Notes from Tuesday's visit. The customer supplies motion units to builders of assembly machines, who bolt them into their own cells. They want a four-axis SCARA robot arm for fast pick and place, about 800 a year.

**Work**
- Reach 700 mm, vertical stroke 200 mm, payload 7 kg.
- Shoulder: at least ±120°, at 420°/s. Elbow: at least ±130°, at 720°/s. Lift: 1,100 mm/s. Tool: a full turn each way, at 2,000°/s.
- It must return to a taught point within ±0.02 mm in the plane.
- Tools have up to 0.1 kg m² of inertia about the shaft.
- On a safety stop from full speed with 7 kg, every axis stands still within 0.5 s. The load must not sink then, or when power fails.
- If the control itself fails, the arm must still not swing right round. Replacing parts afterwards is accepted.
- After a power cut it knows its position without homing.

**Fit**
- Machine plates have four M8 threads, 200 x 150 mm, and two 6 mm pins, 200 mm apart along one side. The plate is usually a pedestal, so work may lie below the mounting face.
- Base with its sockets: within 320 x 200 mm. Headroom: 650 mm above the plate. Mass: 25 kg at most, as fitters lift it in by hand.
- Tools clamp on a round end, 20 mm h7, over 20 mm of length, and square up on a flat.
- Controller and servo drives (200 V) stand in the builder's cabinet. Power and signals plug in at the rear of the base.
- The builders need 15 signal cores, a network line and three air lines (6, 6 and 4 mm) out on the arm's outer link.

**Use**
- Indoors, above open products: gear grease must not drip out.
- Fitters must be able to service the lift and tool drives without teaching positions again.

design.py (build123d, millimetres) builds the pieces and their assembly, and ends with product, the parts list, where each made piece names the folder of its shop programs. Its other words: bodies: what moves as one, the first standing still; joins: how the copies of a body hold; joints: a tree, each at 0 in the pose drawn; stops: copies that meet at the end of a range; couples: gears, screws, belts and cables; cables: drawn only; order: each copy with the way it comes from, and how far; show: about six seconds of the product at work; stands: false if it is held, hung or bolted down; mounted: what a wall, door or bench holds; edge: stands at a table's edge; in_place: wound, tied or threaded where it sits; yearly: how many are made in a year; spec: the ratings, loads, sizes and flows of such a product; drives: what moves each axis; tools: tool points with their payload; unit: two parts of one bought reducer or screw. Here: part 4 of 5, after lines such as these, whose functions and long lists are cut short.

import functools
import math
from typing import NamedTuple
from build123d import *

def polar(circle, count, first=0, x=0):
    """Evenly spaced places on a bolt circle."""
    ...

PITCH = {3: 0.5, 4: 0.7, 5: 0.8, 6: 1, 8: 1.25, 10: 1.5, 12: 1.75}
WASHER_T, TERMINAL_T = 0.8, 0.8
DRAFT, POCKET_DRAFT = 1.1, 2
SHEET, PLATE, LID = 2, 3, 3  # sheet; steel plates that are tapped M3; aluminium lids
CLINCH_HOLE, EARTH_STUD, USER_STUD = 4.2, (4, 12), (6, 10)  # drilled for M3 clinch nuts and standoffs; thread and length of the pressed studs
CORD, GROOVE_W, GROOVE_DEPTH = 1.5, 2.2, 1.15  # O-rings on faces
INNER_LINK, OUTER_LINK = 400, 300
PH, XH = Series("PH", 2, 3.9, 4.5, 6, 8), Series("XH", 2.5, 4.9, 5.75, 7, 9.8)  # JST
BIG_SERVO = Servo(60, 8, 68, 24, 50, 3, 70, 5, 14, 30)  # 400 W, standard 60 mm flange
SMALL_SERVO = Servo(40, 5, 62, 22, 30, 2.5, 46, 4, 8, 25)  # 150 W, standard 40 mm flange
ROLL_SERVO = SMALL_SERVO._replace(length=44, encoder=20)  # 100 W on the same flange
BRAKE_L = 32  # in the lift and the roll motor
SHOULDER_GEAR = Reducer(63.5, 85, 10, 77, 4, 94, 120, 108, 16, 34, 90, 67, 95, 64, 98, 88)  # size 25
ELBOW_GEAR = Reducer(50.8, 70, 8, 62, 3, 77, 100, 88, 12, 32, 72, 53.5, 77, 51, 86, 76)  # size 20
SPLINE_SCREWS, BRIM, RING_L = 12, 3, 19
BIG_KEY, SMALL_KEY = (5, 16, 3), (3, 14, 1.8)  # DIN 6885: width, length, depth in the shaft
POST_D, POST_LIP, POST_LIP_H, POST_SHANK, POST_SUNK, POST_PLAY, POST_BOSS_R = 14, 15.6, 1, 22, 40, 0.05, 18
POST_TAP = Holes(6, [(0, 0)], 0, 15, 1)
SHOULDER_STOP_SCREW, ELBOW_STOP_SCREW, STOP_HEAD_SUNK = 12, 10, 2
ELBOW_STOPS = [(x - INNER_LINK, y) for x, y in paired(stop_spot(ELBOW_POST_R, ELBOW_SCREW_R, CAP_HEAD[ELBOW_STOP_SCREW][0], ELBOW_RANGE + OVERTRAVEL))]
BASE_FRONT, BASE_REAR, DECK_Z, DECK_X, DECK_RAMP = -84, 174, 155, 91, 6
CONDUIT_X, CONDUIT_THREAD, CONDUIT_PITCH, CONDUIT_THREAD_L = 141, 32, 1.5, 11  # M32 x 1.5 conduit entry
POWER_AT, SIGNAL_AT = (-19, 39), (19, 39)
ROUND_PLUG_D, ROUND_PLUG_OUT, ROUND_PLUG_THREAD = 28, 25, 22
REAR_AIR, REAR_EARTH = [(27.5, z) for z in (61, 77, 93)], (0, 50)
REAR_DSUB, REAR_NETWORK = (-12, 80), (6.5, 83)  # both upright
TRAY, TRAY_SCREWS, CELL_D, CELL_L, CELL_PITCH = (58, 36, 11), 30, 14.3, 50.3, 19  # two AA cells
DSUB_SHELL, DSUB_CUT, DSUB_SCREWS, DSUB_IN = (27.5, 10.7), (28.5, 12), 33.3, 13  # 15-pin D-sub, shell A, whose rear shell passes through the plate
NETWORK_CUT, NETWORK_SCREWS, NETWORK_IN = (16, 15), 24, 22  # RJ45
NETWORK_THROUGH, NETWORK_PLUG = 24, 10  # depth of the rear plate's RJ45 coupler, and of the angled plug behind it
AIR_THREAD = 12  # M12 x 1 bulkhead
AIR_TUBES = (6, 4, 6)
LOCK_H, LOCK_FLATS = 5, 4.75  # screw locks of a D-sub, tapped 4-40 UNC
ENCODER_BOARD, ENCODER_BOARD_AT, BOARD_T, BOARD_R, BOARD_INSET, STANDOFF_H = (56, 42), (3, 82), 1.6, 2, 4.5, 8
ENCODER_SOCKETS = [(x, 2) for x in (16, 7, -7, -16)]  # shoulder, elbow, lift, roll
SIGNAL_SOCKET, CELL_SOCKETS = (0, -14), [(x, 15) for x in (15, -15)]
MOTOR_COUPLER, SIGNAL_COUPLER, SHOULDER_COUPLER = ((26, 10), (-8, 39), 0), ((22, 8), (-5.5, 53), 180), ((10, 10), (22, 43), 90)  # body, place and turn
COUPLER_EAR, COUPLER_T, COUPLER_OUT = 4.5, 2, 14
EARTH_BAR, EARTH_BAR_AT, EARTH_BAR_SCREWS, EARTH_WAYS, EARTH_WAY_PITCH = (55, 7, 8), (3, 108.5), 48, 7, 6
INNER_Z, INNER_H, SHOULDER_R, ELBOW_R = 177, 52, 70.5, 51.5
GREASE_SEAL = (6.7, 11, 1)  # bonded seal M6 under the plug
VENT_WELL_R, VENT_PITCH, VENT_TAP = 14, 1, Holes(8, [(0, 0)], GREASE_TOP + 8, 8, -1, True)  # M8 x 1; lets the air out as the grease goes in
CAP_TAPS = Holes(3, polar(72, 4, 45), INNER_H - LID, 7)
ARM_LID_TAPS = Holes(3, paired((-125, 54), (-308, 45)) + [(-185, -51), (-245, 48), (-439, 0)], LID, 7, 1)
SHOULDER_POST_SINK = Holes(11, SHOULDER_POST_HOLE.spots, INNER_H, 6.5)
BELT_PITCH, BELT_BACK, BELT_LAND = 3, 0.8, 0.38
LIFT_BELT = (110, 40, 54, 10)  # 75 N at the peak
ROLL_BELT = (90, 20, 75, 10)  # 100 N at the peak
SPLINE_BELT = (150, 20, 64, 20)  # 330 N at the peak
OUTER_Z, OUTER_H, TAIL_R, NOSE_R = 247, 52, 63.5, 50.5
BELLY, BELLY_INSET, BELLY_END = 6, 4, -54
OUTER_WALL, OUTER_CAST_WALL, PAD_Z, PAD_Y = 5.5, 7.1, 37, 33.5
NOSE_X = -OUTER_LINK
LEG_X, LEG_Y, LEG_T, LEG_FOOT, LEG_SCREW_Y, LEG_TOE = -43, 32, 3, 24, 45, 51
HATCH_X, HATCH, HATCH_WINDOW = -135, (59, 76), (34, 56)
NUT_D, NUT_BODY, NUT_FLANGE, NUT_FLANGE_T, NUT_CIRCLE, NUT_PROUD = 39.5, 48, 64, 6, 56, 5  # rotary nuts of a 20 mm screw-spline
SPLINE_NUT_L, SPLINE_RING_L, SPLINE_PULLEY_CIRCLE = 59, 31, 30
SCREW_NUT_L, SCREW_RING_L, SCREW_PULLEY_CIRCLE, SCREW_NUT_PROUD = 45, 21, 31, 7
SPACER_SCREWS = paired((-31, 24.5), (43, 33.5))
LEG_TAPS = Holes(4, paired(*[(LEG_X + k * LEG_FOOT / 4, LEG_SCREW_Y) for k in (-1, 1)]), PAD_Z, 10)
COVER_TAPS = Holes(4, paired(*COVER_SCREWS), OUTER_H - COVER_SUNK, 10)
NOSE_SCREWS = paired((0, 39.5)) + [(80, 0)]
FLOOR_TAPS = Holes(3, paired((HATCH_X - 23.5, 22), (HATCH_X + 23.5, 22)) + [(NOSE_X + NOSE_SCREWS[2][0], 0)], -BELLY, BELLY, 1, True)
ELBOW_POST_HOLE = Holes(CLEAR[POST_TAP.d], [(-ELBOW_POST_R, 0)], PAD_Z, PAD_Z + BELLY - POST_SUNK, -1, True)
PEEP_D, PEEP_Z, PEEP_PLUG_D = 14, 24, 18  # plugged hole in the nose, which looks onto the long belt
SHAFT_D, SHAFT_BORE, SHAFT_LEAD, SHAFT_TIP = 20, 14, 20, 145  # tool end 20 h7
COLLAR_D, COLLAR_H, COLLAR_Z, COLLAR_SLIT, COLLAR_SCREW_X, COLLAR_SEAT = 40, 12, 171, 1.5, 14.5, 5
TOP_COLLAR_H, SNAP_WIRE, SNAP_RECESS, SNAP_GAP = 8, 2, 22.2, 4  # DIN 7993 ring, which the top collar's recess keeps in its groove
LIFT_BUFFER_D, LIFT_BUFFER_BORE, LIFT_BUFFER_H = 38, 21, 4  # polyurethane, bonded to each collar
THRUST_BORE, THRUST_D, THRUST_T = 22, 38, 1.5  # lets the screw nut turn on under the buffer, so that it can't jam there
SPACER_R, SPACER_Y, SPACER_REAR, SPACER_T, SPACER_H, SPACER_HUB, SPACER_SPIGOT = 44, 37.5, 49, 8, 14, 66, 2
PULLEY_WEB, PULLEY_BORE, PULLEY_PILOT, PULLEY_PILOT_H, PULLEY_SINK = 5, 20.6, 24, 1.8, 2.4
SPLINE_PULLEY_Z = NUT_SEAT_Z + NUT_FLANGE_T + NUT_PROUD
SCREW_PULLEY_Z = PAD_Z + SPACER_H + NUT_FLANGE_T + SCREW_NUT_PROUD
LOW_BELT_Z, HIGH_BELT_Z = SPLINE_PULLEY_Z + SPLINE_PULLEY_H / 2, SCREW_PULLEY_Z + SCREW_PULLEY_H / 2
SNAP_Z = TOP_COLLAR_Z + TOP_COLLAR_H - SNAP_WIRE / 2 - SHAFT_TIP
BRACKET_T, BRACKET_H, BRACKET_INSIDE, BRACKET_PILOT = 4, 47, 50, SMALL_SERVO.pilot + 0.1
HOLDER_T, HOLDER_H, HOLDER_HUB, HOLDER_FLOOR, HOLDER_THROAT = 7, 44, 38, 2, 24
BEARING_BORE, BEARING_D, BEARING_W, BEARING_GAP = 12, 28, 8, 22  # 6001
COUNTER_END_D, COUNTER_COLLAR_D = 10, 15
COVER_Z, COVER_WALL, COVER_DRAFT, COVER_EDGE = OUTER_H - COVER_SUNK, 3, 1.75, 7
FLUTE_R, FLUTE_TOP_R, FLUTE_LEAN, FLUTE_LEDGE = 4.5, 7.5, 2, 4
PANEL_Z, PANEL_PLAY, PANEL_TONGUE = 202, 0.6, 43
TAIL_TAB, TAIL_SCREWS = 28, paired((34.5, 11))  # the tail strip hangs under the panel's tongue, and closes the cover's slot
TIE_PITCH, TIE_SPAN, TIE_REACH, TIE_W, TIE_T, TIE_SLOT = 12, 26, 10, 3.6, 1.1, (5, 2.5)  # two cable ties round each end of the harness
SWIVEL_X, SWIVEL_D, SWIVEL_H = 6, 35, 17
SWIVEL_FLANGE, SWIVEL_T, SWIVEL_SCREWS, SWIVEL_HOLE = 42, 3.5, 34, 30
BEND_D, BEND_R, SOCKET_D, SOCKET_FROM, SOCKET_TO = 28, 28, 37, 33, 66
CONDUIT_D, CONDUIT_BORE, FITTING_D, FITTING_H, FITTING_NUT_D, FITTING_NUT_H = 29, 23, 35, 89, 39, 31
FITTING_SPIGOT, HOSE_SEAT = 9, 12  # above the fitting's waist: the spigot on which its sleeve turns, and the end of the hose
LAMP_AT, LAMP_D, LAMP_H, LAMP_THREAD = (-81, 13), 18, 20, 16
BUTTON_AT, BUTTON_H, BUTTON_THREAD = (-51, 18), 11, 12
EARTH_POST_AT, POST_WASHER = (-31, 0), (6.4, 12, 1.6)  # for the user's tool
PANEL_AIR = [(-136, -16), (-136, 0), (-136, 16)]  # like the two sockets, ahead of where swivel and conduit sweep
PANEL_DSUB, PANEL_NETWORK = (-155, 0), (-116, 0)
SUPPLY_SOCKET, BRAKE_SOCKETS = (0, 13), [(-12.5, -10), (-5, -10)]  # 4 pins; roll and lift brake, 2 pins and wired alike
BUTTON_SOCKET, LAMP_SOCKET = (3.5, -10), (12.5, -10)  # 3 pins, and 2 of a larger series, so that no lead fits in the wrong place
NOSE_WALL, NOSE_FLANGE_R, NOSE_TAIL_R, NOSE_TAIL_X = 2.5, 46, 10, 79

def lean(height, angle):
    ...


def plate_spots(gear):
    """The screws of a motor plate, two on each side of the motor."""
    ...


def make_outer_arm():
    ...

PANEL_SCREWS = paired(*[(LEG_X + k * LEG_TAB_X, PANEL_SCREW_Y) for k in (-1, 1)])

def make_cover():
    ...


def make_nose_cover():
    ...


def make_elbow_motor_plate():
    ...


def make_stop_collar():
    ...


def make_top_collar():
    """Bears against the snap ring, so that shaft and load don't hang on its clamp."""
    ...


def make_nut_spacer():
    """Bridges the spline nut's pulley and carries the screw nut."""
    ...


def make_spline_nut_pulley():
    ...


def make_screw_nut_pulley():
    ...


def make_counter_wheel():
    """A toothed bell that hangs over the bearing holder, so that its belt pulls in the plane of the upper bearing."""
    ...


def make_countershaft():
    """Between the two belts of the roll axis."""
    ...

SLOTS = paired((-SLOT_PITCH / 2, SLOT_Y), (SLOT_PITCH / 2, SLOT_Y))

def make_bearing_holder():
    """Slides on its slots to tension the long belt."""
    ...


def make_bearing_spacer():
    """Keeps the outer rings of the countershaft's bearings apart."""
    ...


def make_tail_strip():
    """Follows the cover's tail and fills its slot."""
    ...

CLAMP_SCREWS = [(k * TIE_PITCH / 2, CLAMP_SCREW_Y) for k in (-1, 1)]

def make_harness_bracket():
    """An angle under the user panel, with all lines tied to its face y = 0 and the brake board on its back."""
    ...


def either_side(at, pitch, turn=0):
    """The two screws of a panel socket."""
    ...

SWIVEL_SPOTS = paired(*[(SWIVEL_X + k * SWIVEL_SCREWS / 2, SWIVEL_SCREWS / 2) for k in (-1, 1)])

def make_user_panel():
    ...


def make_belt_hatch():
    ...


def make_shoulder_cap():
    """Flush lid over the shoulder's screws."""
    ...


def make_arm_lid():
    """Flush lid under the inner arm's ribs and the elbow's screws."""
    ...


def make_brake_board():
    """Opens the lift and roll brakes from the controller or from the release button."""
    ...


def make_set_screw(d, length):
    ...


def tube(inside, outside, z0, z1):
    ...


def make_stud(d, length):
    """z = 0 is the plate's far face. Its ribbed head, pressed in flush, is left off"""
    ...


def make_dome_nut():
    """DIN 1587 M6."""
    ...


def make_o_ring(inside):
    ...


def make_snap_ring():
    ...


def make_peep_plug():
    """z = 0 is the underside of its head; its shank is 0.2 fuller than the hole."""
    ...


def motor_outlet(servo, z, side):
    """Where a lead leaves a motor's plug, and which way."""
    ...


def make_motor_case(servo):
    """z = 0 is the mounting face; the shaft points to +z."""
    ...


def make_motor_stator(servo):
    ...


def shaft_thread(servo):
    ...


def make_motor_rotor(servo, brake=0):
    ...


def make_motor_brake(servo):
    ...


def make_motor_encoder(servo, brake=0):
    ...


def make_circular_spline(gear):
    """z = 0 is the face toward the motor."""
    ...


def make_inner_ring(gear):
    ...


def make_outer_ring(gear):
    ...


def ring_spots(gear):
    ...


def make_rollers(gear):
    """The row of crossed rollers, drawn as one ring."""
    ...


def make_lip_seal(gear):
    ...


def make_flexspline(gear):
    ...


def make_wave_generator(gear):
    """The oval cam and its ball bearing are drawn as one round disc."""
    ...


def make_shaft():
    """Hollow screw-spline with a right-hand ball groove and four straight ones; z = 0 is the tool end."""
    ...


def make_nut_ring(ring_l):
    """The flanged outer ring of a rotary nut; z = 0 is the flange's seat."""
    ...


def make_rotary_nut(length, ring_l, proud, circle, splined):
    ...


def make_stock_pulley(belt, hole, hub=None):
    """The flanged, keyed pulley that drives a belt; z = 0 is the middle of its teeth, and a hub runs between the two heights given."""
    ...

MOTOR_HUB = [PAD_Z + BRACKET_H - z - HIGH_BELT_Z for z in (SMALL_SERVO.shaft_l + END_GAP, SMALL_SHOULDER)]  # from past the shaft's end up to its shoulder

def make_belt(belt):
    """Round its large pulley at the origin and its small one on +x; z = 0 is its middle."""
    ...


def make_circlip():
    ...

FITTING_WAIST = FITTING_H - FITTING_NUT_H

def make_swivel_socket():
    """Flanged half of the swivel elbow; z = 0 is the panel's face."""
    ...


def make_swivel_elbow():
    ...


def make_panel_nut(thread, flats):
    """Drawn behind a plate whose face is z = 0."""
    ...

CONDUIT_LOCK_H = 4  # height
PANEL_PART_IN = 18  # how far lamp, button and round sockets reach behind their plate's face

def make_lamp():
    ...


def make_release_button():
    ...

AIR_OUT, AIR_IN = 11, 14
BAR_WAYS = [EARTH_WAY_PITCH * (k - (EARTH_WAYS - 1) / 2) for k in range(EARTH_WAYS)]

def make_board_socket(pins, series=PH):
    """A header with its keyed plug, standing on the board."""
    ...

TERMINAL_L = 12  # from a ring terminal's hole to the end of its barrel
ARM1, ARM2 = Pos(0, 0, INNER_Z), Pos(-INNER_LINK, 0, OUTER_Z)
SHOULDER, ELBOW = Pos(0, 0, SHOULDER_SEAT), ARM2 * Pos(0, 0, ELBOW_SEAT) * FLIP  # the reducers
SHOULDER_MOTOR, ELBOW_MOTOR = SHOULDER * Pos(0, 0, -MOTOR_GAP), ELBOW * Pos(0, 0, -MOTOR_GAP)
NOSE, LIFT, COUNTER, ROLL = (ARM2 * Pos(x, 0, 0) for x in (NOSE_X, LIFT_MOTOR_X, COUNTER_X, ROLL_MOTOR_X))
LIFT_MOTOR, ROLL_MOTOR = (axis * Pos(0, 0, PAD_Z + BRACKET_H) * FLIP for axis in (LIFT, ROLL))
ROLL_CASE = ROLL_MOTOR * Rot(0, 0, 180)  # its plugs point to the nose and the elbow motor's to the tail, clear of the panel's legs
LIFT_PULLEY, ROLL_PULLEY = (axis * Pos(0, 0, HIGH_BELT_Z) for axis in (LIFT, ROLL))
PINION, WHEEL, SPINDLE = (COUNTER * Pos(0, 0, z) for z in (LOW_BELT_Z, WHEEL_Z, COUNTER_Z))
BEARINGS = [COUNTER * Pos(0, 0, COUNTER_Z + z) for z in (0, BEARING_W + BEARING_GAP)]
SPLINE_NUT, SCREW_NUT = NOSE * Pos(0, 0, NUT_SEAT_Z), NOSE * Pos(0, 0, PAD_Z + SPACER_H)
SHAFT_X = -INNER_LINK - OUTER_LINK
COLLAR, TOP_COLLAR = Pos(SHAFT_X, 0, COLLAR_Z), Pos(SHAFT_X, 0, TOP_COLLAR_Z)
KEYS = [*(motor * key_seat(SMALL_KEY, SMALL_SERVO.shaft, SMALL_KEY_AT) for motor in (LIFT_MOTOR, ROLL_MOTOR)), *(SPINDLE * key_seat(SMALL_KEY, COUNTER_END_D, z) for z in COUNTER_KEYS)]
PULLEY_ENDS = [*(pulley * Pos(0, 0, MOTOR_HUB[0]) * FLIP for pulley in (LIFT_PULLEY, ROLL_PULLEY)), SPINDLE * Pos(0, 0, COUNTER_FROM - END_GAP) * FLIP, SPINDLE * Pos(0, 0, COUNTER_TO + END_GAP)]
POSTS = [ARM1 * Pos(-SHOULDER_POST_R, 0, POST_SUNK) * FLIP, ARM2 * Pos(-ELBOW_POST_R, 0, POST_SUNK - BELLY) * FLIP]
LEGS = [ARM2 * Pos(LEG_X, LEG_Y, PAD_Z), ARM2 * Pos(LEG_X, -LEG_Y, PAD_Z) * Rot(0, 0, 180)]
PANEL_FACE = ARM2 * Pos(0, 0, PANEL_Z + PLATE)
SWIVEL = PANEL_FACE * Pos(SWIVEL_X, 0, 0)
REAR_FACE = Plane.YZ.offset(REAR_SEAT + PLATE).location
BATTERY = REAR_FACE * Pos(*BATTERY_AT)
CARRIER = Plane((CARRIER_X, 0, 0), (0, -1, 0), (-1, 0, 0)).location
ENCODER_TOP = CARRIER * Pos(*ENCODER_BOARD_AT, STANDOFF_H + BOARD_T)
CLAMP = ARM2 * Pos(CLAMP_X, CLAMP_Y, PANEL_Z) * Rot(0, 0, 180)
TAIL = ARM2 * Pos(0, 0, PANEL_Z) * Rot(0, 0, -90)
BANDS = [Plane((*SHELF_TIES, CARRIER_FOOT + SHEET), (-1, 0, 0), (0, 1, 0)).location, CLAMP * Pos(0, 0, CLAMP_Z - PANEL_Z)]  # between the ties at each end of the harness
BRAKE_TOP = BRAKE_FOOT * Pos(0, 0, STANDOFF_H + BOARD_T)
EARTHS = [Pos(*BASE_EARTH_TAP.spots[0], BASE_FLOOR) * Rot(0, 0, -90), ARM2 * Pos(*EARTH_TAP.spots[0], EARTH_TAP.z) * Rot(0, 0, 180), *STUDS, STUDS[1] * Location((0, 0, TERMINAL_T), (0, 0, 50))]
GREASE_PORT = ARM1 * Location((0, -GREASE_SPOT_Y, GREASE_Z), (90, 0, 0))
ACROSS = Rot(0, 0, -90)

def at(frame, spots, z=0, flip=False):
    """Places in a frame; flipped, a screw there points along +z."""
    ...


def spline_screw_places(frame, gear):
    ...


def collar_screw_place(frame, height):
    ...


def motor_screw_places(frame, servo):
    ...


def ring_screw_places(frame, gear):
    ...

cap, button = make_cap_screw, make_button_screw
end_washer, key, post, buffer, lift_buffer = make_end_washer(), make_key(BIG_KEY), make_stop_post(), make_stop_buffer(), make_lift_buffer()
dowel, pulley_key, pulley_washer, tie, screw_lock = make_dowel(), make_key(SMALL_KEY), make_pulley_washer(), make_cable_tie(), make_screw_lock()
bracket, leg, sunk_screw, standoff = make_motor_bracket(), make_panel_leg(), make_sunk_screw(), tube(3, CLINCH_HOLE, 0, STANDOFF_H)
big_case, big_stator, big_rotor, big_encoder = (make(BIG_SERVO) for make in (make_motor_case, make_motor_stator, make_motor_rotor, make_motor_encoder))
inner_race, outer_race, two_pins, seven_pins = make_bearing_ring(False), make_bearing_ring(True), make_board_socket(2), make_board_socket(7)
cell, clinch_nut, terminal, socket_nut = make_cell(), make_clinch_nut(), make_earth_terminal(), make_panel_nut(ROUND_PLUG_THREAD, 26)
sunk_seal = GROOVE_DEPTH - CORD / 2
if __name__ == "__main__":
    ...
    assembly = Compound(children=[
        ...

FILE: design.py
        ARM1 * Pos(0, 0, INNER_H - LID) * make_shoulder_cap(),  # Shoulder cap
        *[p * sunk_screw for p in at(ARM1, CAP_TAPS.spots, INNER_H)],  # Cap screw
        ARM1 * make_arm_lid(),  # Arm lid
        *[p * sunk_screw for p in at(ARM1, ARM_LID_TAPS.spots, 0, True)],  # Lid screw
        GREASE_PORT * tube(*GREASE_SEAL[:2], 0, GREASE_SEAL[2]),  # Grease seal
        GREASE_PORT * Pos(0, 0, GREASE_SEAL[2]) * button(6, 8),  # Grease plug
        ARM1 * Pos(0, 0, VENT_TAP.z) * make_set_screw(VENT_TAP.d, VENT_TAP.depth),  # Vent plug
        *[p * cap(ELBOW_STOP_SCREW, 20) for p in at(ARM1, ELBOW_STOPS, INNER_H)],  # Elbow stop screw
        *[p * post for p in POSTS],  # Stop post
        *[p * Pos(0, 0, POST_SUNK) * buffer for p in POSTS],  # Stop buffer
        *[p * cap(POST_TAP.d, 16) for p in at(ARM1, SHOULDER_POST_SINK.spots, INNER_H - SHOULDER_POST_SINK.depth) + at(ARM2, ELBOW_POST_HOLE.spots, PAD_Z)],  # Post screw
        ARM2 * make_outer_arm(),  # Outer arm
        ARM2 * Location((NOSE_X - NOSE_R + lean(OUTER_H - PEEP_Z - PEEP_PLUG_D / 2, DRAFT), 0, PEEP_Z), (0, -90, 0)) * make_peep_plug(),  # Nose plug
        ELBOW_MOTOR * make_elbow_motor_plate(),  # Elbow motor plate
        *[p * cap(4, 16) for p in at(ELBOW_MOTOR, plate_spots(ELBOW_GEAR), 0, True)],  # Elbow plate screw
        ELBOW_MOTOR * big_case,  # Elbow motor
        ELBOW_MOTOR * big_stator,  # Elbow stator
        ELBOW_MOTOR * big_rotor,  # Elbow rotor
        ELBOW_MOTOR * big_encoder,  # Elbow encoder
        *[p * cap(5, 16) for p in motor_screw_places(ELBOW_MOTOR, BIG_SERVO)],  # Elbow motor screw
        ELBOW * make_circular_spline(ELBOW_GEAR),  # Elbow circular spline
        ELBOW * make_inner_ring(ELBOW_GEAR),  # Elbow inner ring
        ELBOW * make_rollers(ELBOW_GEAR),  # Elbow rollers
        ELBOW * make_outer_ring(ELBOW_GEAR),  # Elbow outer ring
        ELBOW * make_lip_seal(ELBOW_GEAR),  # Elbow lip seal
        ELBOW * make_flexspline(ELBOW_GEAR),  # Elbow flexspline
        ELBOW * make_wave_generator(ELBOW_GEAR),  # Elbow wave generator
        ELBOW * Pos(0, 0, -sunk_seal) * make_o_ring(ELBOW_GEAR.inner_seal),  # Elbow inner O-ring
        ELBOW * Pos(0, 0, ELBOW_GEAR.length + sunk_seal) * make_o_ring(ELBOW_GEAR.outer_seal),  # Elbow outer O-ring
        *[p * cap(3, 25) for p in spline_screw_places(ELBOW, ELBOW_GEAR)],  # Elbow spline screw
        *[p * cap(4, 35) for p in ring_screw_places(ELBOW, ELBOW_GEAR)],  # Elbow ring screw
        SPLINE_NUT * make_nut_ring(SPLINE_RING_L),  # Spline nut ring
        SPLINE_NUT * make_rotary_nut(SPLINE_NUT_L, SPLINE_RING_L, NUT_PROUD, SPLINE_PULLEY_CIRCLE, True),  # Spline nut
        *[p * cap(4, 12) for p in at(SPLINE_NUT, polar(NUT_CIRCLE, 6, 30), NUT_FLANGE_T)],  # Spline nut screw
        NOSE * Pos(0, 0, SPLINE_PULLEY_Z) * make_spline_nut_pulley(),  # Spline nut pulley
        *[p * button(4, 10) for p in at(NOSE, polar(SPLINE_PULLEY_CIRCLE, 4, 45), SPLINE_PULLEY_Z + PULLEY_WEB - PULLEY_SINK)],  # Lower pulley screw
        NOSE * Pos(0, 0, PAD_Z) * make_nut_spacer(),  # Nut spacer
        *[p * cap(4, 16) for p in at(NOSE, SPACER_SCREWS, PAD_Z + SPACER_T)],  # Spacer screw
        SCREW_NUT * make_nut_ring(SCREW_RING_L),  # Screw nut ring
        SCREW_NUT * make_rotary_nut(SCREW_NUT_L, SCREW_RING_L, SCREW_NUT_PROUD, SCREW_PULLEY_CIRCLE, False),  # Screw nut
        *[p * cap(4, 16) for p in at(SCREW_NUT, polar(NUT_CIRCLE, 6, 30), NUT_FLANGE_T)],  # Screw nut screw
        NOSE * Pos(0, 0, SCREW_PULLEY_Z) * make_screw_nut_pulley(),  # Screw nut pulley
        *[p * button(4, 10) for p in at(NOSE, polar(SCREW_PULLEY_CIRCLE, 4, 45), SCREW_PULLEY_Z + PULLEY_WEB - PULLEY_SINK)],  # Upper pulley screw
        Pos(SHAFT_X, 0, SHAFT_TIP) * make_shaft(),  # Shaft
        NOSE * Pos(0, 0, SCREW_PULLEY_Z + PULLEY_WEB) * tube(THRUST_BORE, THRUST_D, 0, THRUST_T),  # Thrust washer
        COLLAR * make_stop_collar(),  # Stop collar
        collar_screw_place(COLLAR, COLLAR_H) * cap(4, 16),  # Collar screw
        TOP_COLLAR * make_top_collar(),  # Top collar
        collar_screw_place(TOP_COLLAR, TOP_COLLAR_H) * cap(3, 16),  # Top collar screw
        *[p * lift_buffer for p in (COLLAR * Pos(0, 0, COLLAR_H), TOP_COLLAR * Pos(0, 0, -LIFT_BUFFER_H))],  # Lift buffer
        Pos(SHAFT_X, 0, SHAFT_TIP + SNAP_Z) * make_snap_ring(),  # Snap ring
        COUNTER * Pos(0, 0, PAD_Z) * make_bearing_holder(),  # Bearing holder
        *[p * cap(4, 16, WASHER_T) for p in at(COUNTER, SLOTS, PAD_Z + HOLDER_T)],  # Holder screw
        *[p * outer_race for p in BEARINGS],  # Bearing outer ring
        *[p * inner_race for p in BEARINGS],  # Bearing inner ring
        BEARINGS[0] * Pos(0, 0, BEARING_W) * make_bearing_spacer(),  # Bearing spacer
        BEARINGS[1] * Pos(0, 0, BEARING_W) * make_circlip(),  # Circlip
        SPINDLE * make_countershaft(),  # Countershaft
        PINION * make_stock_pulley(SPLINE_BELT, COUNTER_END_D),  # Counter pinion
        WHEEL * make_counter_wheel(),  # Counter wheel
        LIFT_PULLEY * make_stock_pulley(LIFT_BELT, SMALL_SERVO.shaft, MOTOR_HUB),  # Lift pulley
        ROLL_PULLEY * make_stock_pulley(ROLL_BELT, SMALL_SERVO.shaft, MOTOR_HUB),  # Roll pulley
        *[p * pulley_key for p in KEYS],  # Pulley key
        *[p * pulley_washer for p in PULLEY_ENDS],  # Pulley washer
        *[p * Pos(0, 0, SHEET) * cap(3, 8) for p in PULLEY_ENDS],  # Pulley end screw
        NOSE * Pos(0, 0, HIGH_BELT_Z) * make_belt(LIFT_BELT),  # Lift belt
        COUNTER * Pos(0, 0, HIGH_BELT_Z) * make_belt(ROLL_BELT),  # Roll belt
        NOSE * Pos(0, 0, LOW_BELT_Z) * make_belt(SPLINE_BELT),  # Spline belt
        *[p * Pos(0, 0, PAD_Z) * bracket for p in (LIFT, ROLL)],  # Motor bracket
        *[p * cap(4, 12, WASHER_T) for axis in (LIFT, ROLL) for p in at(axis, SLOTS, PAD_Z + BRACKET_T)],  # Bracket screw
        LIFT_MOTOR * make_motor_case(SMALL_SERVO),  # Lift motor
        LIFT_MOTOR * make_motor_stator(SMALL_SERVO),  # Lift stator
        LIFT_MOTOR * make_motor_rotor(SMALL_SERVO, BRAKE_L),  # Lift rotor
        LIFT_MOTOR * make_motor_brake(SMALL_SERVO),  # Lift brake
        LIFT_MOTOR * make_motor_encoder(SMALL_SERVO, BRAKE_L),  # Lift encoder
        *[p * cap(4, 10, WASHER_T) for p in motor_screw_places(LIFT_MOTOR, SMALL_SERVO)],  # Lift motor screw
        ROLL_CASE * make_motor_case(ROLL_SERVO),  # Roll motor
        ROLL_CASE * make_motor_stator(ROLL_SERVO),  # Roll stator
        ROLL_MOTOR * make_motor_rotor(ROLL_SERVO, BRAKE_L),  # Roll rotor
        ROLL_CASE * make_motor_brake(ROLL_SERVO),  # Roll brake
        ROLL_CASE * make_motor_encoder(ROLL_SERVO, BRAKE_L),  # Roll encoder
        *[p * cap(4, 10, WASHER_T) for p in motor_screw_places(ROLL_MOTOR, ROLL_SERVO)],  # Roll motor screw
        *[p * leg for p in LEGS],  # Panel leg
        *[p * cap(4, 10) for p in at(ARM2, LEG_TAPS.spots, PAD_Z + LEG_T)],  # Leg screw
        TAIL * make_tail_strip(),  # Tail strip
        *[p * clinch_nut for p in at(ARM2, PANEL_SCREWS, PANEL_Z - LEG_T, True) + at(ARM2, TAIL_SCREWS, PANEL_Z - SHEET, True)],  # Clinch nut
        BRAKE_TOP * Pos(0, 0, -BOARD_T) * make_brake_board(),  # Brake board
        BRAKE_TOP * Pos(*SUPPLY_SOCKET) * make_board_socket(4),  # Supply header
        *[p * two_pins for p in at(BRAKE_TOP, BRAKE_SOCKETS)],  # Brake header
        BRAKE_TOP * Pos(*BUTTON_SOCKET) * make_board_socket(3),  # Button header
        BRAKE_TOP * Pos(*LAMP_SOCKET) * make_board_socket(2, XH),  # Lamp header
        PANEL_FACE * Pos(0, 0, -PLATE) * make_user_panel(),  # User panel
        *[p * button(3, 8) for p in at(PANEL_FACE, PANEL_SCREWS + TAIL_SCREWS)],  # Panel screw
        CLAMP * make_harness_bracket(),  # Harness bracket
        *[p * button(3, 5) for p in at(CLAMP, CLAMP_SCREWS, -SHEET, True)],  # Harness screw
        *[p * tie for frame in BANDS for p in at(frame, either_side((0, 0), TIE_PITCH))],  # Cable tie
        PANEL_FACE * Pos(*EARTH_POST_AT, -PLATE) * make_stud(*USER_STUD),  # Earth post
        PANEL_FACE * Pos(*EARTH_POST_AT) * tube(*POST_WASHER[:2], 0, POST_WASHER[2]),  # Post washer
        PANEL_FACE * Pos(*EARTH_POST_AT, POST_WASHER[2]) * make_dome_nut(),  # Dome nut
        PANEL_FACE * Pos(*LAMP_AT) * make_lamp(),  # Lamp
        PANEL_FACE * Pos(*LAMP_AT) * make_panel_nut(LAMP_THREAD, 19),  # Lamp nut
        PANEL_FACE * Pos(*BUTTON_AT) * make_release_button(),  # Release button
        PANEL_FACE * Pos(*BUTTON_AT) * make_panel_nut(BUTTON_THREAD, 14),  # Button nut
        SWIVEL * make_swivel_socket(),  # Swivel flange
        SWIVEL * make_swivel_elbow(),  # Swivel elbow
        *[p * button(3, 6) for p in at(PANEL_FACE, SWIVEL_SPOTS, SWIVEL_T)],  # Swivel screw
        ARM2 * Pos(0, 0, COVER_Z) * make_cover(),  # Cover
        *[p * cap(4, 12) for p in at(ARM2, COVER_TAPS.spots, COVER_Z + FLUTE_LEDGE)],  # Cover screw
        NOSE * Pos(0, 0, -BELLY) * make_nose_cover(),  # Nose cover
        *[p * button(3, 8) for p in at(NOSE, NOSE_SCREWS, -BELLY - NOSE_WALL, True)],  # Nose screw
        ARM2 * Pos(HATCH_X, 0, -BELLY - SHEET) * make_belt_hatch(),  # Belt hatch
        *[p * button(3, 8) for p in at(ARM2, FLOOR_TAPS.spots[:4], -BELLY - SHEET, True)],  # Hatch screw
    ])


WHITE, BLUE, GREY, BLACK = "#f2f2f0 paint", "#1a5fa8 paint", "#c9cacb paint", "black plastic"
X, Y, Z, MINUS_X, MINUS_Y, MINUS_Z = [1, 0, 0], [0, 1, 0], [0, 0, 1], [-1, 0, 0], [0, -1, 0], [0, 0, -1]


def made(name, material, finish, **more):
    return {name: {"folder": name.lower().replace(" ", "_"), "material": material, "finish": finish, **more}}


def standard(size, *names, finish="blackened steel"):
    return {name: {"bought": size, "finish": finish} for name in names}


def sold(what, finish, material, grams, threads=None, **more):
    return {"bought": what, "finish": finish, "material": material, "grams": grams, **({"threads": threads} if threads else {}), **more}

def threads(d, z0, z1, spots=((0, 0),), male=False, pitch=None):
    return [{"male": male, "d": d, "pitch": pitch or PITCH[d], "from": [x, y, z0], "to": [x, y, z1]} for x, y in spots]


def servo_pieces(axis, servo, what, grams):
    end = shaft_thread(servo)
    tapped = threads(end.d, end.z, end.z - end.depth)
    parts = [("motor", "black paint", "aluminium", None), ("stator", "copper", "steel", None), ("rotor", "steel", "steel", tapped), ("encoder", BLACK, "PBT-GF30", None), ("brake", "steel", "steel", None)]
    return {f"{axis} {part}": sold(what, finish, material, g, holes) for (part, finish, material, holes), g in zip(parts, grams)}


def reducer_pieces(axis, gear, what, grams):
    top = gear.length - BRIM
    parts = {"circular spline": None, "inner ring": threads(gear.spline_screw, gear.spline_w, gear.spline_w + 9, polar(gear.spline_circle, SPLINE_SCREWS)), "rollers": None,
             "outer ring": threads(4, top, top - 12, ring_spots(gear)), "flexspline": None, "wave generator": None}
    return {**{f"{axis} {part}": sold(what, "chrome", "steel", g, holes) for (part, holes), g in zip(parts.items(), grams)}, f"{axis} lip seal": sold(what, "black rubber", "rubber NBR", grams[-1]),
            **standard(f"ORING {gear.inner_seal}x{CORD}", f"{axis} inner O-ring", finish="black rubber"), **standard(f"ORING {gear.outer_seal}x{CORD}", f"{axis} outer O-ring", finish="black rubber")}


def pulley_piece(belt, hole, material, grams):
    return sold(f"timing pulley 3GT, {belt[1]} teeth, for a {belt[3]} mm belt, bore {hole} with a {SMALL_KEY[0]} mm keyway", material, material, grams)


def belt_piece(belt):
    return sold(f"timing belt 3GT, round-tooth 3 mm, {belt[3]} wide, endless, {belt[0] * BELT_PITCH} long", "black rubber", "rubber CR", round(belt[0] * belt[3] / 130), flexible=True)


def nut_piece(thread, pitch, flats, grams, sold_with=None):
    return sold(sold_with or f"panel nut M{thread} x {pitch}, {flats} across flats", "nickel", "brass", grams, threads(thread, -PLATE, -PLATE - thread / 4, pitch=pitch))


def washer_screw(length, grams):
    return sold(f"socket cap screw M4 x {length} with captive washer", "blackened steel", "steel", grams, threads(4, 0, WASHER_T - length, male=True))


def panel_thread(thread, pitch, length=PANEL_PART_IN):
    return threads(thread, 0, -length, male=True, pitch=pitch)


def header(pins, series=PH):
    return sold(f"board header JST {series.name} with its keyed plug, {pins} pins", "white plastic", "PA6", round(0.1 * pins + 0.1, 1))


def copies(name, last, first=1):
    return [f"{name}-{k}" for k in range(first, last + 1)]


def one(*names):
    return [f"{name}-1" for name in names]


def of(axis, *parts):
    return one(*(f"{axis} {part}" for part in parts))


def put(names, way=None, travel=60):
    return {"put": [names] if isinstance(names, str) else names, **({"from": way, "travel": travel} if way else {})}


def group(name, *steps):
    return {"group": name, "steps": list(steps)}


def place(frame, x=0, y=0, z=0):
    return [round(v, 2) for v in (frame * Pos(x, y, z)).position]


def hinge(name, on, moves, frame, limit=None):
    return {"name": name, "type": "hinge", "on": on, "moves": moves, "at": place(frame), "axis": Z, **({"range": [-limit, limit]} if limit else {})}


def joint_drive_steps(axis, number, motor_side, gear_side, *seals):
    """The reducer goes onto one face of its wall; the motor, with the wave generator on its shaft, follows from the other."""
    return [
        put(of(axis, "inner O-ring"), gear_side), put(f"Dowel-{2 * number}", gear_side), put(of(axis, *GEAR_UNIT), gear_side), put(copies(f"{axis} spline screw", SPLINE_SCREWS), motor_side),
        group(
            f"{axis} motor unit", put(of(axis, "motor plate")), *seals,
            group(f"keyed {axis} motor", put(of(axis, *MOTOR_UNIT)), put(f"Key-{number}", X, 10)), put(f"@keyed {axis} motor", motor_side), put(copies(f"{axis} motor screw", 4), motor_side, 110),
            put(of(axis, "wave generator"), gear_side), put(f"End washer-{number}", gear_side), put(f"End screw-{number}", gear_side),
        ),
        put(f"@{axis} motor unit", motor_side, 80), put(copies(f"{axis} plate screw", 4), motor_side, 110),
    ]


def pulley_steps(pulley, number, way):
    return [put(f"Pulley key-{number}", X, 10), put(one(pulley), way), put(f"Pulley washer-{number}", way), put(f"Pulley end screw-{number}", way)]


def pulley_copies(pulley, number):
    return [*one(pulley), *(f"Pulley {part}-{number}" for part in ("key", "washer", "end screw"))]


def belt_motor_steps(axis, number):
    return group(f"{axis} drive", put(f"Motor bracket-{number}"), put(of(axis, *MOTOR_UNIT, "brake"), Z), put(copies(f"{axis} motor screw", 4), Z, 130), *pulley_steps(f"{axis} pulley", number, MINUS_Z))


def user_socket_steps(number, network, out, back):
    """The user sockets and air unions of the rear plate (1) or of the user panel (2)."""
    pair = 2 * number, 2 * number - 1
    return [put([f"User socket-{number}", *one(network), f"Air union 4-{number}", *copies("Air union 6", *pair)], out, 40),
            put([*copies("Screw lock", *pair), *copies("Socket screw", *pair)], out, 20), put(copies("Union nut", 3 * number, 3 * number - 2), back, 30)]


def stop_steps(axis, number):
    """The buffer is stretched over the post's lip."""
    return [group(f"{axis} stop", put(f"Stop post-{number}"), put(f"Stop buffer-{number}", MINUS_Z)), put(f"@{axis} stop", MINUS_Z), put(f"Post screw-{number}", Z)]


def swing(shoulder, elbow):
    """Both arms' angles, with those to which the conduit drags its sleeve and its swivel."""
    (x1, y1), (x2, y2) = polar(2 * INNER_LINK, 1, shoulder)[0], polar(2 * SWIVEL_X, 1, shoulder + elbow)[0]
    sleeve = round(math.degrees(math.atan2(y1 - y2, x1 - x2 + CONDUIT_X)))
    return {"shoulder": shoulder, "elbow": elbow, "sleeve": sleeve, "swivel": sleeve - shoulder - elbow}


MOTOR_UNIT = ("motor", "stator", "rotor", "encoder")
GEAR_OUTPUT = ("outer ring", "rollers", "lip seal", "flexspline")
GEAR_UNIT = ("circular spline", "inner ring", *GEAR_OUTPUT)
BRAKE_BOARD_HEADERS = [*copies("Brake header", 2), *one("Supply header", "Button header", "Lamp header")]
BALL_SCREW, BALL_SPLINE = "hollow ball screw 20 x 20 with spline grooves and its rotary nut, C5", "rotary ball spline nut 20 in its flanged bearing"
SWIVEL_FITTING, BASE_FITTING = "swivelling flanged conduit elbow, size 23", "swivelling straight conduit fitting, size 23, M32 x 1.5"
CELL_HOLDER = "holder for two AA cells, with a common minus and a lead from each plus"
BIG_MOTOR = "AC servo motor 400 W 200 V, 1.27 N m, 60 mm flange, shaft seal, absolute encoder"
LAMP, BUTTON = "LED dome lamp, green, 24 V 15 mA, short M16 x 1 body with its nut and leads", "momentary push button, green, 24 V 2 A, M12 x 0.75, with its nut"


def via(body, spot, way):
    return [body, [round(v, 2) for v in spot], [round(v, 3) for v in way.normalized()]]


def outlet(frame, spot, way=Z):
    """Where a lead leaves a plug or terminal, and which way."""
    root = frame * Pos(*spot)
    return root.position, (root * Pos(*way)).position - root.position


def motor(frame, servo, z, side=1):
    return outlet(frame, *motor_outlet(servo, z, side))


def plug(frame, spot, series=PH):
    return outlet(frame, (*spot, series.plugged))


def behind(face, spot, dx=0, dy=0, depth=PANEL_PART_IN):
    return outlet(face, (spot[0] + dx, spot[1] + dy, -depth), MINUS_Z)


def beside(frame, half, depth):
    return outlet(frame, (0, half, -depth), Y)


def coupler(which, dx, dy=0, side=1):
    """The plug's side of a coupler, or (side -1) that of its fixed leads."""
    x, y = which[1]
    return outlet(CARRIER, (x + dx, y + dy, SHEET + side * COUPLER_OUT), [0, 0, side])


def earth_way(k):
    x, y = EARTH_BAR_AT
    return outlet(CARRIER, (x + BAR_WAYS[k], y + EARTH_BAR[1] / 2, SHEET + EARTH_BAR[2] / 2), Y)


def crimp(frame):
    return outlet(frame, (TERMINAL_L, 0, 2.1), X)


def run(body, start, spots, end):
    """From one outlet to another. Spots under the cover are measured from the elbow axis and the outer arm's lower edge."""
    places = [start[0], *((ARM2 * Pos(*spot)).position if body == "outer arm" else Vector(spot) for spot in spots), end[0]]
    ways = [start[1], *((b - a).normalized() + (c - b).normalized() for a, b, c in zip(places, places[1:], places[2:])), -end[1]]
    return [via(body, *point) for point in zip(places, ways)]


def arch(stations, r=0, angle=0):
    """The way through the conduit, for a line that lies at that radius in its bore, and at that angle in the swivel."""
    points = []
    for k, (body, x, z, heading) in enumerate(stations):
        (c, s), (out, y) = polar(2, 1, heading)[0], polar(2 * r, 1, angle + LAY * max(0, 1 - k / len(ARCH)))[0]
        points.append((body, Vector(x + out * s, y, z - out * c), Vector(c, 0, s)))
    return points


def cable(d, colour, points):
    return {"d": d, "finish": colour, "through": points}


def lead(body, d, colour, *way):
    return cable(d, colour, run(body, *way))


def two_wires(socket, pins, series, spots, end):
    """Out from the first pin of a header of the brake board, and back to its last."""
    half = series.pitch * (pins - 1) / 2
    return [lead("outer arm", WIRE_D, colour, plug(BRAKE_TOP, (socket[0] - k * half, socket[1]), series), [(x + k, y, z + k) for x, y, z in spots], end(k)) for k, colour in ((1, RED), (-1, WIRE))]


def slack_loop(r, angle):
    """The harness's loop beside the shoulder motor, from the carrier's end up, for a line that lies at that radius and angle in the swivel."""
    _, place, way = arch(HARNESS_WAY, r, angle)[0]
    stations = [Vector(CONDUIT_X, 0, place.Z), *map(Vector, LOOP), BANDS[0].position]
    seat, points = place - stations[0], [(place, way)]
    for before, here, after in zip(stations, stations[1:], stations[2:]):
        way = ((before - here).normalized() + (here - after).normalized()).normalized()
        seat = (seat - way * seat.dot(way)).normalized().rotate(Axis((0, 0, 0), way), LOOP_LAY) * r
        points.insert(0, (here + seat, way))
    return points


def ties(band, y, z):
    """Where a line comes to the two ties of a band on its way from the base, and where it leaves them."""
    return [outlet(band, (side * TIE_PITCH / 2, y, z), [side, 0, 0]) for side in (-1, 1)]


def tied(y, *lines):
    """One row of the harness, so far from the sheets that it is tied to: from the carrier round the loop, through the conduit, and on to the lines' ends."""
    top = sum(line[0] for line in lines) / 2
    for d, colour, seat, start, on_carrier, bend, in_arm, end in lines:
        _, *inside, last = arch(HARNESS_WAY, *seat)
        (onto_shelf, off_shelf), (into, out_of) = (ties(band, y, top - d / 2) for band in BANDS)
        in_base = run("base", start, on_carrier, onto_shelf) + [via("base", *point) for point in (off_shelf, *slack_loop(*seat))]
        yield cable(d, colour, in_base + [via(*point) for point in inside] + run("outer arm", last[1:], bend, into) + run("outer arm", out_of, in_arm, end))
        top -= d


LEVEL, UPRIGHT_X = OUTER_Z + PANEL_Z + PLATE + SWIVEL_H + BEND_R, SWIVEL_X - INNER_LINK
ARCH = [("sleeve", CONDUIT_X, DECK_Z + FITTING_H, 90), ("sleeve", 131, 313, 107), ("sleeve", 81, 386, 136), ("sleeve", -19, 452, 157), ("swivel", -152, 484, 172), ("swivel", UPRIGHT_X + SOCKET_TO, LEVEL, 180)]
CONDUIT_WAY = [("sleeve", CONDUIT_X, DECK_Z + FITTING_WAIST + HOSE_SEAT, 90), *ARCH, ("swivel", UPRIGHT_X + SOCKET_FROM + 4, LEVEL, 180)]
BEND = [("swivel", UPRIGHT_X + BEND_R + x, LEVEL - BEND_R + z, 180 + 30 * k) for k, (x, z) in enumerate(polar(2 * BEND_R, 12, 90)[:4])]
HARNESS_WAY = [("base", CONDUIT_X, DECK_Z - CONDUIT_THREAD_L, 90), *ARCH, *BEND, ("outer arm", UPRIGHT_X, OUTER_Z + PANEL_Z - 1, 270)]
LOOP = [(125, 13, 118), (104, 44, 118), (46, 53, 121), (-19, 55, 126), (-50, 20, 112), (-57, 15, 79), (-33, 41, 40)]
OUTER_ROW, INNER_ROW = 8.3, 3.2  # radii on which the lines lie in the conduit
LAY, LOOP_LAY = 145, -19  # degrees that they wind along the conduit, and from place to place of the loop
POWER, SIGNAL, AIR, EARTH, USER, WIRE, RED = "#e07818 rubber", "#2f8a4a rubber", "#3a8fd8 plastic", "#b5c21e rubber", "grey rubber", "black rubber", "red rubber"
BIG_POWER_D, SMALL_POWER_D, ENCODER_D, BRAKE_D, EARTH_D, USER_D, NETWORK_D = 3.6, 2.9, 3.8, 2.4, 2.2, 4.2, 4.5  # through the conduit: thin-walled ETFE cores
TRUNK_D, PAIR_D, WIRE_D = 5, 2.5, 1.2  # fixed leads: nine or twelve cores, two, and one
BIG_ENCODER_Z, LIFT_ENCODER_Z, ROLL_ENCODER_Z = (-servo.length - brake - servo.encoder for servo, brake in ((BIG_SERVO, 0), (SMALL_SERVO, BRAKE_L), (ROLL_SERVO, BRAKE_L)))
NETWORK_SIDE = NETWORK_CUT[1] / 2 - 0.5
AIR_ENDS = [[behind(face, spot, depth=AIR_IN) for spot in spots] for face, spots in ((REAR_FACE, REAR_AIR), (PANEL_FACE, PANEL_AIR))]

# The harness is held only by the ties on the carrier's shelf and on the harness bracket. Between them its greased lines, all made for torsion, lie loose in a loop beside the shoulder motor
# and in the conduit, which they fill to 40 %. The hose turns freely at both ends; the lines' twist, 242 degrees at most, spreads over 1.27 m: 190 degrees a metre, against their rating of 360
# That loop, and those in the shoulder's leads and the base's earth wire, let the rear plate come out with everything plugged in; the cells' leads do the same for their lid
CABLES = [  # ways inside base and cover
    cable(CONDUIT_D, "#262626 plastic", [via(*point) for point in arch(CONDUIT_WAY)]),  # a corrugated hose, drawn smooth
    # the user's lines
    *tied(
        7,
        (AIR_TUBES[0], AIR, (OUTER_ROW, 322), AIR_ENDS[0][0], [(106, 30, 52), (80, 27, 40)],
         [(-1, -7, 192), (-4, -18, 174), (-12, -22, 166)], [(-61, -28, 168), (-104, -23, 165), (-129, -18, 174)], AIR_ENDS[1][0]),
        (AIR_TUBES[2], AIR, (OUTER_ROW, 276), AIR_ENDS[0][2], [(96, 29, 61), (80, 22, 45)],
         [(-2, -23, 168)], [(-59, -29, 156), (-102, -21, 156), (-130, 6, 168)], AIR_ENDS[1][2]),
        (AIR_TUBES[1], AIR, (INNER_ROW, 270), AIR_ENDS[0][1], [(107, 30, 59), (85, 18, 45)],
         [(9, -20, 170)], [(-91, -28, 149), (-112, -22, 158), (-131, -4, 175)], AIR_ENDS[1][1]),
        (NETWORK_D, USER, (OUTER_ROW, 234), beside(REAR_FACE * Pos(*REAR_NETWORK) * ACROSS, NETWORK_SIDE, NETWORK_THROUGH + NETWORK_PLUG / 2), [(125, 33, 79), (103, 33, 73), (86, 18, 60)],
         [(11, -28, 164)], [(-65, -42, 154), (-76, -42, 183), (-85, -12, 194)], beside(PANEL_FACE * Pos(*PANEL_NETWORK) * ACROSS, NETWORK_SIDE, NETWORK_IN - 4)),
        (USER_D, USER, (OUTER_ROW, 198), coupler(SIGNAL_COUPLER, 5), [(86, 1, 52)],
         [(11, -25, 158)], [(-66, -27, 143), (-105, -21, 150), (-127, -11, 162)], behind(PANEL_FACE, PANEL_DSUB, depth=DSUB_IN)),
    ),
    # earth, encoders, brakes and motors of the outer arm, between those and the sheet
    *tied(
        2.2,
        (EARTH_D, EARTH, (OUTER_ROW, 357), earth_way(2), [(99, 8, 121), (93, 17, 119), (73, 33, 48)],
         [(1, -16, 169)], [(-43, -20, 168)], crimp(EARTHS[3])),
        (ENCODER_D, SIGNAL, (INNER_ROW, 0), plug(ENCODER_TOP, ENCODER_SOCKETS[2]), [(66, -15, 67), (77, -13, 37), (76, 18, 31)],
         [(6, -17, 168)], [(-74, -24, 174), (-91, -28, 171), (-130, -29, 157)], motor(LIFT_MOTOR, SMALL_SERVO, LIFT_ENCODER_Z, -1)),
        (SMALL_POWER_D, POWER, (OUTER_ROW, 35), coupler(MOTOR_COUPLER, -8), [(78, 14, 36)],
         [(6, -16, 164)], [(-50, -19, 160), (-104, -27, 113), (-122, -20, 115)], motor(LIFT_MOTOR, SMALL_SERVO, -SMALL_SERVO.length)),
        (ENCODER_D, SIGNAL, (INNER_ROW, 90), plug(ENCODER_TOP, ENCODER_SOCKETS[3]), [(60, -3, 97), (61, -26, 78), (78, 4, 36)],
         [(8, -18, 161)], [(-71, -28, 161), (-162, -22, 155), (-158, -14, 187)], motor(ROLL_CASE, ROLL_SERVO, ROLL_ENCODER_Z, -1)),
        (SMALL_POWER_D, POWER, (OUTER_ROW, 78), coupler(MOTOR_COUPLER, 0), [(76, 8, 38)],
         [(1, -17, 154)], [(-85, -23, 129), (-121, -14, 124), (-123, -1, 120)], motor(ROLL_CASE, ROLL_SERVO, -ROLL_SERVO.length)),
        (BRAKE_D, WIRE, (OUTER_ROW, 120), coupler(SIGNAL_COUPLER, -5), [(72, 7, 39)],
         [(5, -21, 152)], [(-51, -19, 145), (-55, -9, 141), (-39, 16, 143)], plug(BRAKE_TOP, SUPPLY_SOCKET)),
        (ENCODER_D, SIGNAL, (INNER_ROW, 180), plug(ENCODER_TOP, ENCODER_SOCKETS[1]), [(72, -11, 71), (73, 3, 36)],
         [(18, -21, 151)], [(-57, -16, 131), (-54, 2, 120), (-27, 17, 134), (22, 12, 147)], motor(ELBOW_MOTOR, BIG_SERVO, BIG_ENCODER_Z, -1)),
        (BIG_POWER_D, POWER, (OUTER_ROW, 158), coupler(MOTOR_COUPLER, 8), [(78, -2, 36)],
         [(8, -18, 145)], [(-59, -11, 108), (-43, 18, 109), (-12, 24, 137), (31, -1, 132)], motor(ELBOW_MOTOR, BIG_SERVO, -BIG_SERVO.length)),
    ),
    # from the rear plate's sockets to the carrier
    lead("base", BIG_POWER_D, POWER, behind(REAR_FACE, POWER_AT, -3, 5), [], coupler(SHOULDER_COUPLER, 0, 1, -1)),
    lead("base", TRUNK_D, POWER, behind(REAR_FACE, POWER_AT, 8), [], coupler(MOTOR_COUPLER, 11, side=-1)),
    lead("base", TRUNK_D, SIGNAL, behind(REAR_FACE, SIGNAL_AT, 5, 4), [(104, 35, 46), (74, 28, 52), (71, 8, 63)], plug(ENCODER_TOP, SIGNAL_SOCKET)),
    lead("base", BRAKE_D, WIRE, behind(REAR_FACE, SIGNAL_AT, -6, 3), [(142, 13, 43)], coupler(SIGNAL_COUPLER, -5, side=-1)),
    lead("base", USER_D, USER, behind(REAR_FACE, REAR_DSUB, 3, -11, DSUB_IN), [], coupler(SIGNAL_COUPLER, 8, 2, -1)),
    # the shoulder's motor and encoder, and the cells, each with a loop for drawing out
    lead("base", BIG_POWER_D, POWER, coupler(SHOULDER_COUPLER, 0), [(59, -50, 22), (16, -60, 56), (-9, -48, 44), (-1, -33, 19), (37, -18, 15), (46, -6, 29)], motor(SHOULDER_MOTOR, BIG_SERVO, -BIG_SERVO.length)),
    lead("base", ENCODER_D, SIGNAL, plug(ENCODER_TOP, ENCODER_SOCKETS[0]), [(44, -32, 92), (-17, -52, 83), (-33, -54, 51), (-12, -35, 13), (24, -15, 13)], motor(SHOULDER_MOTOR, BIG_SERVO, BIG_ENCODER_Z, -1)),
    lead("base", PAIR_D, RED, behind(BATTERY, (2 - TRAY[0] / 2, CELL_PITCH / 2), depth=TRAY[2]), [(131, -7, 126), (69, -27, 128), (52, 29, 118)], plug(ENCODER_TOP, CELL_SOCKETS[1])),
    lead("base", PAIR_D, RED, behind(BATTERY, (2 - TRAY[0] / 2, -CELL_PITCH / 2), depth=TRAY[2]), [(122, -5, 131), (54, -33, 99), (50, -3, 83)], plug(ENCODER_TOP, CELL_SOCKETS[0])),
    # earth: the screens, the outer arm's motors, rear plate, supply, shoulder motor, base, and from the user panel to the outer arm
    lead("base", EARTH_D, EARTH, behind(REAR_FACE, SIGNAL_AT), [(131, 9, 71), (116, 6, 119), (107, 12, 121)], earth_way(0)),
    lead("base", EARTH_D, EARTH, coupler(MOTOR_COUPLER, -9, side=-1), [(128, 24, 84), (128, 28, 121), (106, 12, 123)], earth_way(1)),
    lead("base", EARTH_D, EARTH, crimp(EARTHS[2]), [(150, 1, 27), (136, 2, 38), (118, 1, 119), (108, -2, 121)], earth_way(3)),
    lead("base", EARTH_D, EARTH, behind(REAR_FACE, POWER_AT), [(132, -17, 69), (118, -13, 119), (108, -10, 121)], earth_way(4)),
    lead("base", EARTH_D, EARTH, coupler(SHOULDER_COUPLER, 2, -3, -1), [(128, -31, 79), (116, -24, 119), (107, -18, 121)], earth_way(5)),
    lead("base", EARTH_D, EARTH, crimp(EARTHS[0]), [(116, -47, 29), (82, -57, 56), (66, -53, 117), (91, -30, 134)], earth_way(6)),
    lead("outer arm", EARTH_D, EARTH, crimp(EARTHS[4]), [(-53, -38, 175), (-34, -41, 126), (-10, -46, 63)], crimp(EARTHS[1])),
    # from the brake board to roll brake, lift brake, release button and lamp
    lead("outer arm", PAIR_D, WIRE, plug(BRAKE_TOP, BRAKE_SOCKETS[0]), [(-49, 16, 143), (-117, 25, 134), (-123, 13, 141)], motor(ROLL_CASE, ROLL_SERVO, 4 - ROLL_SERVO.length - BRAKE_L)),
    lead("outer arm", PAIR_D, WIRE, plug(BRAKE_TOP, BRAKE_SOCKETS[1]), [(-45, 30, 155), (-91, 26, 159), (-134, 4, 162)], motor(LIFT_MOTOR, SMALL_SERVO, 4 - SMALL_SERVO.length - BRAKE_L)),
    *two_wires(BUTTON_SOCKET, 3, PH, [(-45, 15, 172), (-50, 18, 182)], lambda k: behind(PANEL_FACE, BUTTON_AT, 2 * k)),
    *two_wires(LAMP_SOCKET, 2, XH, [(-57, 13, 176), (-67, 13, 189)], lambda k: outlet(PANEL_FACE * Pos(*LAMP_AT), (LAMP_THREAD / 2, 0, k - 14), X)),
]

product = {
    "name": "Four-axis SCARA arm, 700 mm, 7 kg",
    "yearly": 800,
    "pieces": {
        **made("Base", "aluminium A356", WHITE),
        **made("Inner arm", "aluminium A356", WHITE),
        **made("Outer arm", "aluminium A356", BLUE),
        **made("Cover", "PC-ABS", "#f2f2f0 plastic"),
        **made("Nose cover", "PC-ABS", "#c9cacb plastic"),
        **made("Motor flange", "aluminium 6061-T6", "aluminium"),
        **made("Shoulder motor plate", "aluminium 6061-T6", "aluminium"),
        **made("Elbow motor plate", "aluminium 6061-T6", "aluminium"),
        **made("End washer", "free-cutting steel 11SMnPb30", "blackened steel"),
        **made("Stop post", "alloy steel 42CrMo4", "zinc steel"),
        **made("Stop buffer", "TPU", "#6b6b6b rubber"),
        **made("Lift buffer", "TPU", "#e4e0d4 rubber"),
        **made("Stop collar", "stainless steel 303", "stainless steel"),
        **made("Top collar", "stainless steel 303", "stainless steel"),
        **made("Nut spacer", "aluminium 6061-T6", "aluminium"),
        **made("Spline nut pulley", "aluminium 6061-T6", "aluminium"),
        **made("Screw nut pulley", "aluminium 6061-T6", "aluminium"),
        **made("Countershaft", "steel C45", "steel"),
        **made("Counter wheel", "aluminium 6061-T6", "aluminium"),
        **made("Pulley washer", "steel DC01", "zinc steel"),
        **made("Bearing holder", "aluminium 6061-T6", "aluminium"),
        **made("Bearing spacer", "aluminium 6061-T6", "aluminium"),
        **made("Motor bracket", "mild steel S235", "zinc steel"),
        **made("Panel leg", "steel DC01", "zinc steel"),
        **made("Harness bracket", "steel DC01", "zinc steel"),
        **made("Board carrier", "steel DC01", "zinc steel"),
        **made("User panel", "steel DC01", GREY),
        **made("Rear plate", "steel DC01", GREY),
        **made("Battery lid", "steel DC01", "black paint"),
        **made("Bottom plate", "aluminium 5052-H32", "aluminium"),
        **made("Belt hatch", "steel DC01", GREY),
        **made("Shoulder cap", "aluminium 5052-H32", WHITE),
        **made("Arm lid", "aluminium 5052-H32", WHITE),
        **made("Conduit plate", "aluminium 5052-H32", WHITE),
        **made("Tail strip", "aluminium 5052-H32", WHITE),
        **made("Encoder board", "FR4", "green plastic"),
        **made("Brake board", "FR4", "green plastic"),
        **servo_pieces("Shoulder", BIG_SERVO, BIG_MOTOR, (330, 450, 270, 100)),
        **servo_pieces("Elbow", BIG_SERVO, BIG_MOTOR, (330, 450, 270, 100)),
        **servo_pieces("Lift", SMALL_SERVO, "AC servo motor 150 W 200 V, 0.48 N m, 40 mm flange, absolute encoder, 24 V spring brake of 0.48 N m", (170, 150, 140, 60, 230)),
        **servo_pieces("Roll", ROLL_SERVO, "AC servo motor 100 W 200 V, 0.32 N m, 40 mm flange, absolute encoder, 24 V spring brake of 0.32 N m", (130, 80, 100, 55, 220)),
        **reducer_pieces("Shoulder", SHOULDER_GEAR, "strain wave reducer, hat type, size 25, 50:1, with crossed roller bearing", (170, 300, 45, 550, 150, 180, 6)),
        **reducer_pieces("Elbow", ELBOW_GEAR, "strain wave reducer, hat type, size 20, 50:1, with crossed roller bearing", (100, 190, 25, 380, 100, 120, 4)),
        "Shaft": sold(BALL_SCREW, "chrome", "steel", 415),
        "Screw nut": sold(BALL_SCREW, "steel", "steel", 260, threads(4, NUT_FLANGE_T + SCREW_NUT_PROUD, NUT_FLANGE_T + SCREW_NUT_PROUD - 9, polar(SCREW_PULLEY_CIRCLE, 4, 45))),
        "Screw nut ring": sold(BALL_SCREW, "steel", "steel", 130),
        "Spline nut": sold(BALL_SPLINE, "steel", "steel", 200, threads(4, NUT_FLANGE_T + NUT_PROUD, NUT_FLANGE_T + NUT_PROUD - 9, polar(SPLINE_PULLEY_CIRCLE, 4, 45))),
        "Spline nut ring": sold(BALL_SPLINE, "steel", "steel", 130),
        "Thrust washer": sold("plain thrust washer 22 x 38 x 1.5, steel faced with PTFE", "grey steel", "steel", 8),
        "Snap ring": sold("round wire snap ring DIN 7993 A20, on a shaft 20, wire 2", "steel", "spring steel", 1.44),
        "Counter pinion": pulley_piece(SPLINE_BELT, COUNTER_END_D, "steel", 31),
        "Lift pulley": pulley_piece(LIFT_BELT, SMALL_SERVO.shaft, "aluminium", 43),
        "Roll pulley": pulley_piece(ROLL_BELT, SMALL_SERVO.shaft, "aluminium", 11),
        "Lift belt": belt_piece(LIFT_BELT),
        "Roll belt": belt_piece(ROLL_BELT),
        "Spline belt": belt_piece(SPLINE_BELT),
        **standard("BEARING 6001", "Bearing inner ring", "Bearing outer ring", finish="steel"),
        "Circlip": sold("bore circlip DIN 472 28 x 1.2, groove 29.4 x 1.3", "blackened steel", "spring steel", 1.8, flexible=True),
        "Key": sold("parallel key DIN6885 A 5 x 5 x 16, steel C45", "steel", "steel C45", 2.9),
        "Pulley key": sold("parallel key DIN6885 A 3 x 3 x 14, steel C45", "steel", "steel C45", 0.9),
        "Nose plug": sold("push-in plug for a 14 mm hole, flat head 18", "black rubber", "rubber EPDM", 0.9),
        "Conduit fitting": sold(BASE_FITTING, BLACK, "PA6", 41, panel_thread(CONDUIT_THREAD, CONDUIT_PITCH, CONDUIT_THREAD_L)),
        "Conduit sleeve": sold(BASE_FITTING, BLACK, "PA6", 19),
        "Conduit nut": sold("hex lock nut M32x1.5, 36 across flats, 4 high", "nickel", "brass", 12, threads(CONDUIT_THREAD, 0, CONDUIT_LOCK_H, pitch=CONDUIT_PITCH)),
        "Swivel flange": sold(SWIVEL_FITTING, BLACK, "PA6", 12),
        "Swivel elbow": sold(SWIVEL_FITTING, BLACK, "PA6", 30),
        "Power socket": sold("circular power socket, 12 pins and a leading earth pin, 500 V 10 A, M22 x 1", BLACK, "PA6", 28, panel_thread(ROUND_PLUG_THREAD, 1)),
        "Signal socket": sold("circular signal socket, 19 pins, M22 x 1", BLACK, "PA6", 28, panel_thread(ROUND_PLUG_THREAD, 1)),
        "Socket nut": nut_piece(ROUND_PLUG_THREAD, 1, 26, 9),
        "Motor coupler": sold("panel socket with its latched plug, 12 poles, 4.2 mm pitch, 600 V 9 A", "white plastic", "PA6", 11),
        "Signal coupler": sold("panel socket with its latched plug, 20 poles, 2 mm pitch, 50 V 2 A", BLACK, "PA6", 7),
        "Shoulder coupler": sold("panel socket with its latched plug, 4 poles, 4.2 mm pitch, 600 V 9 A", "white plastic", "PA6", 5),
        "Earth bar": sold("brass earth bar, 7 ways for 4 mm2", "brass", "brass", 23),
        "Air union 6": sold("push-in bulkhead union for 6 mm tube, M12 x 1", "nickel", "brass", 14, panel_thread(AIR_THREAD, 1, AIR_IN)),
        "Air union 4": sold("push-in bulkhead union for 4 mm tube, M12 x 1", "nickel", "brass", 15, panel_thread(AIR_THREAD, 1, AIR_IN)),
        "Union nut": nut_piece(AIR_THREAD, 1, 14, 1.4),
        "User socket": sold("D-sub socket, 15 pins, shell A, 30 V 1 A", BLACK, "PBT-GF30", 12),
        "Screw lock": sold("D-sub screw lock, 4-40 UNC inside, M3 x 5 stud", "nickel", "brass", 0.9, threads(3, 0, -LOCK_H, male=True)),
        "Network socket": sold("RJ45 panel socket with a side lead", BLACK, "PBT-GF30", 8),
        "Network coupler": sold("RJ45 feed-through panel coupler, with an angled plug", BLACK, "PBT-GF30", 12),
        "Lamp": sold(LAMP, "#6abf3a plastic", "PC", 9, panel_thread(LAMP_THREAD, 1)),
        "Lamp nut": nut_piece(LAMP_THREAD, 1, 19, 3.7, LAMP),
        "Release button": sold(BUTTON, "#4fa85a plastic", "PA6", 6, panel_thread(BUTTON_THREAD, 0.75)),
        "Button nut": nut_piece(BUTTON_THREAD, 0.75, 14, 1.4, BUTTON),
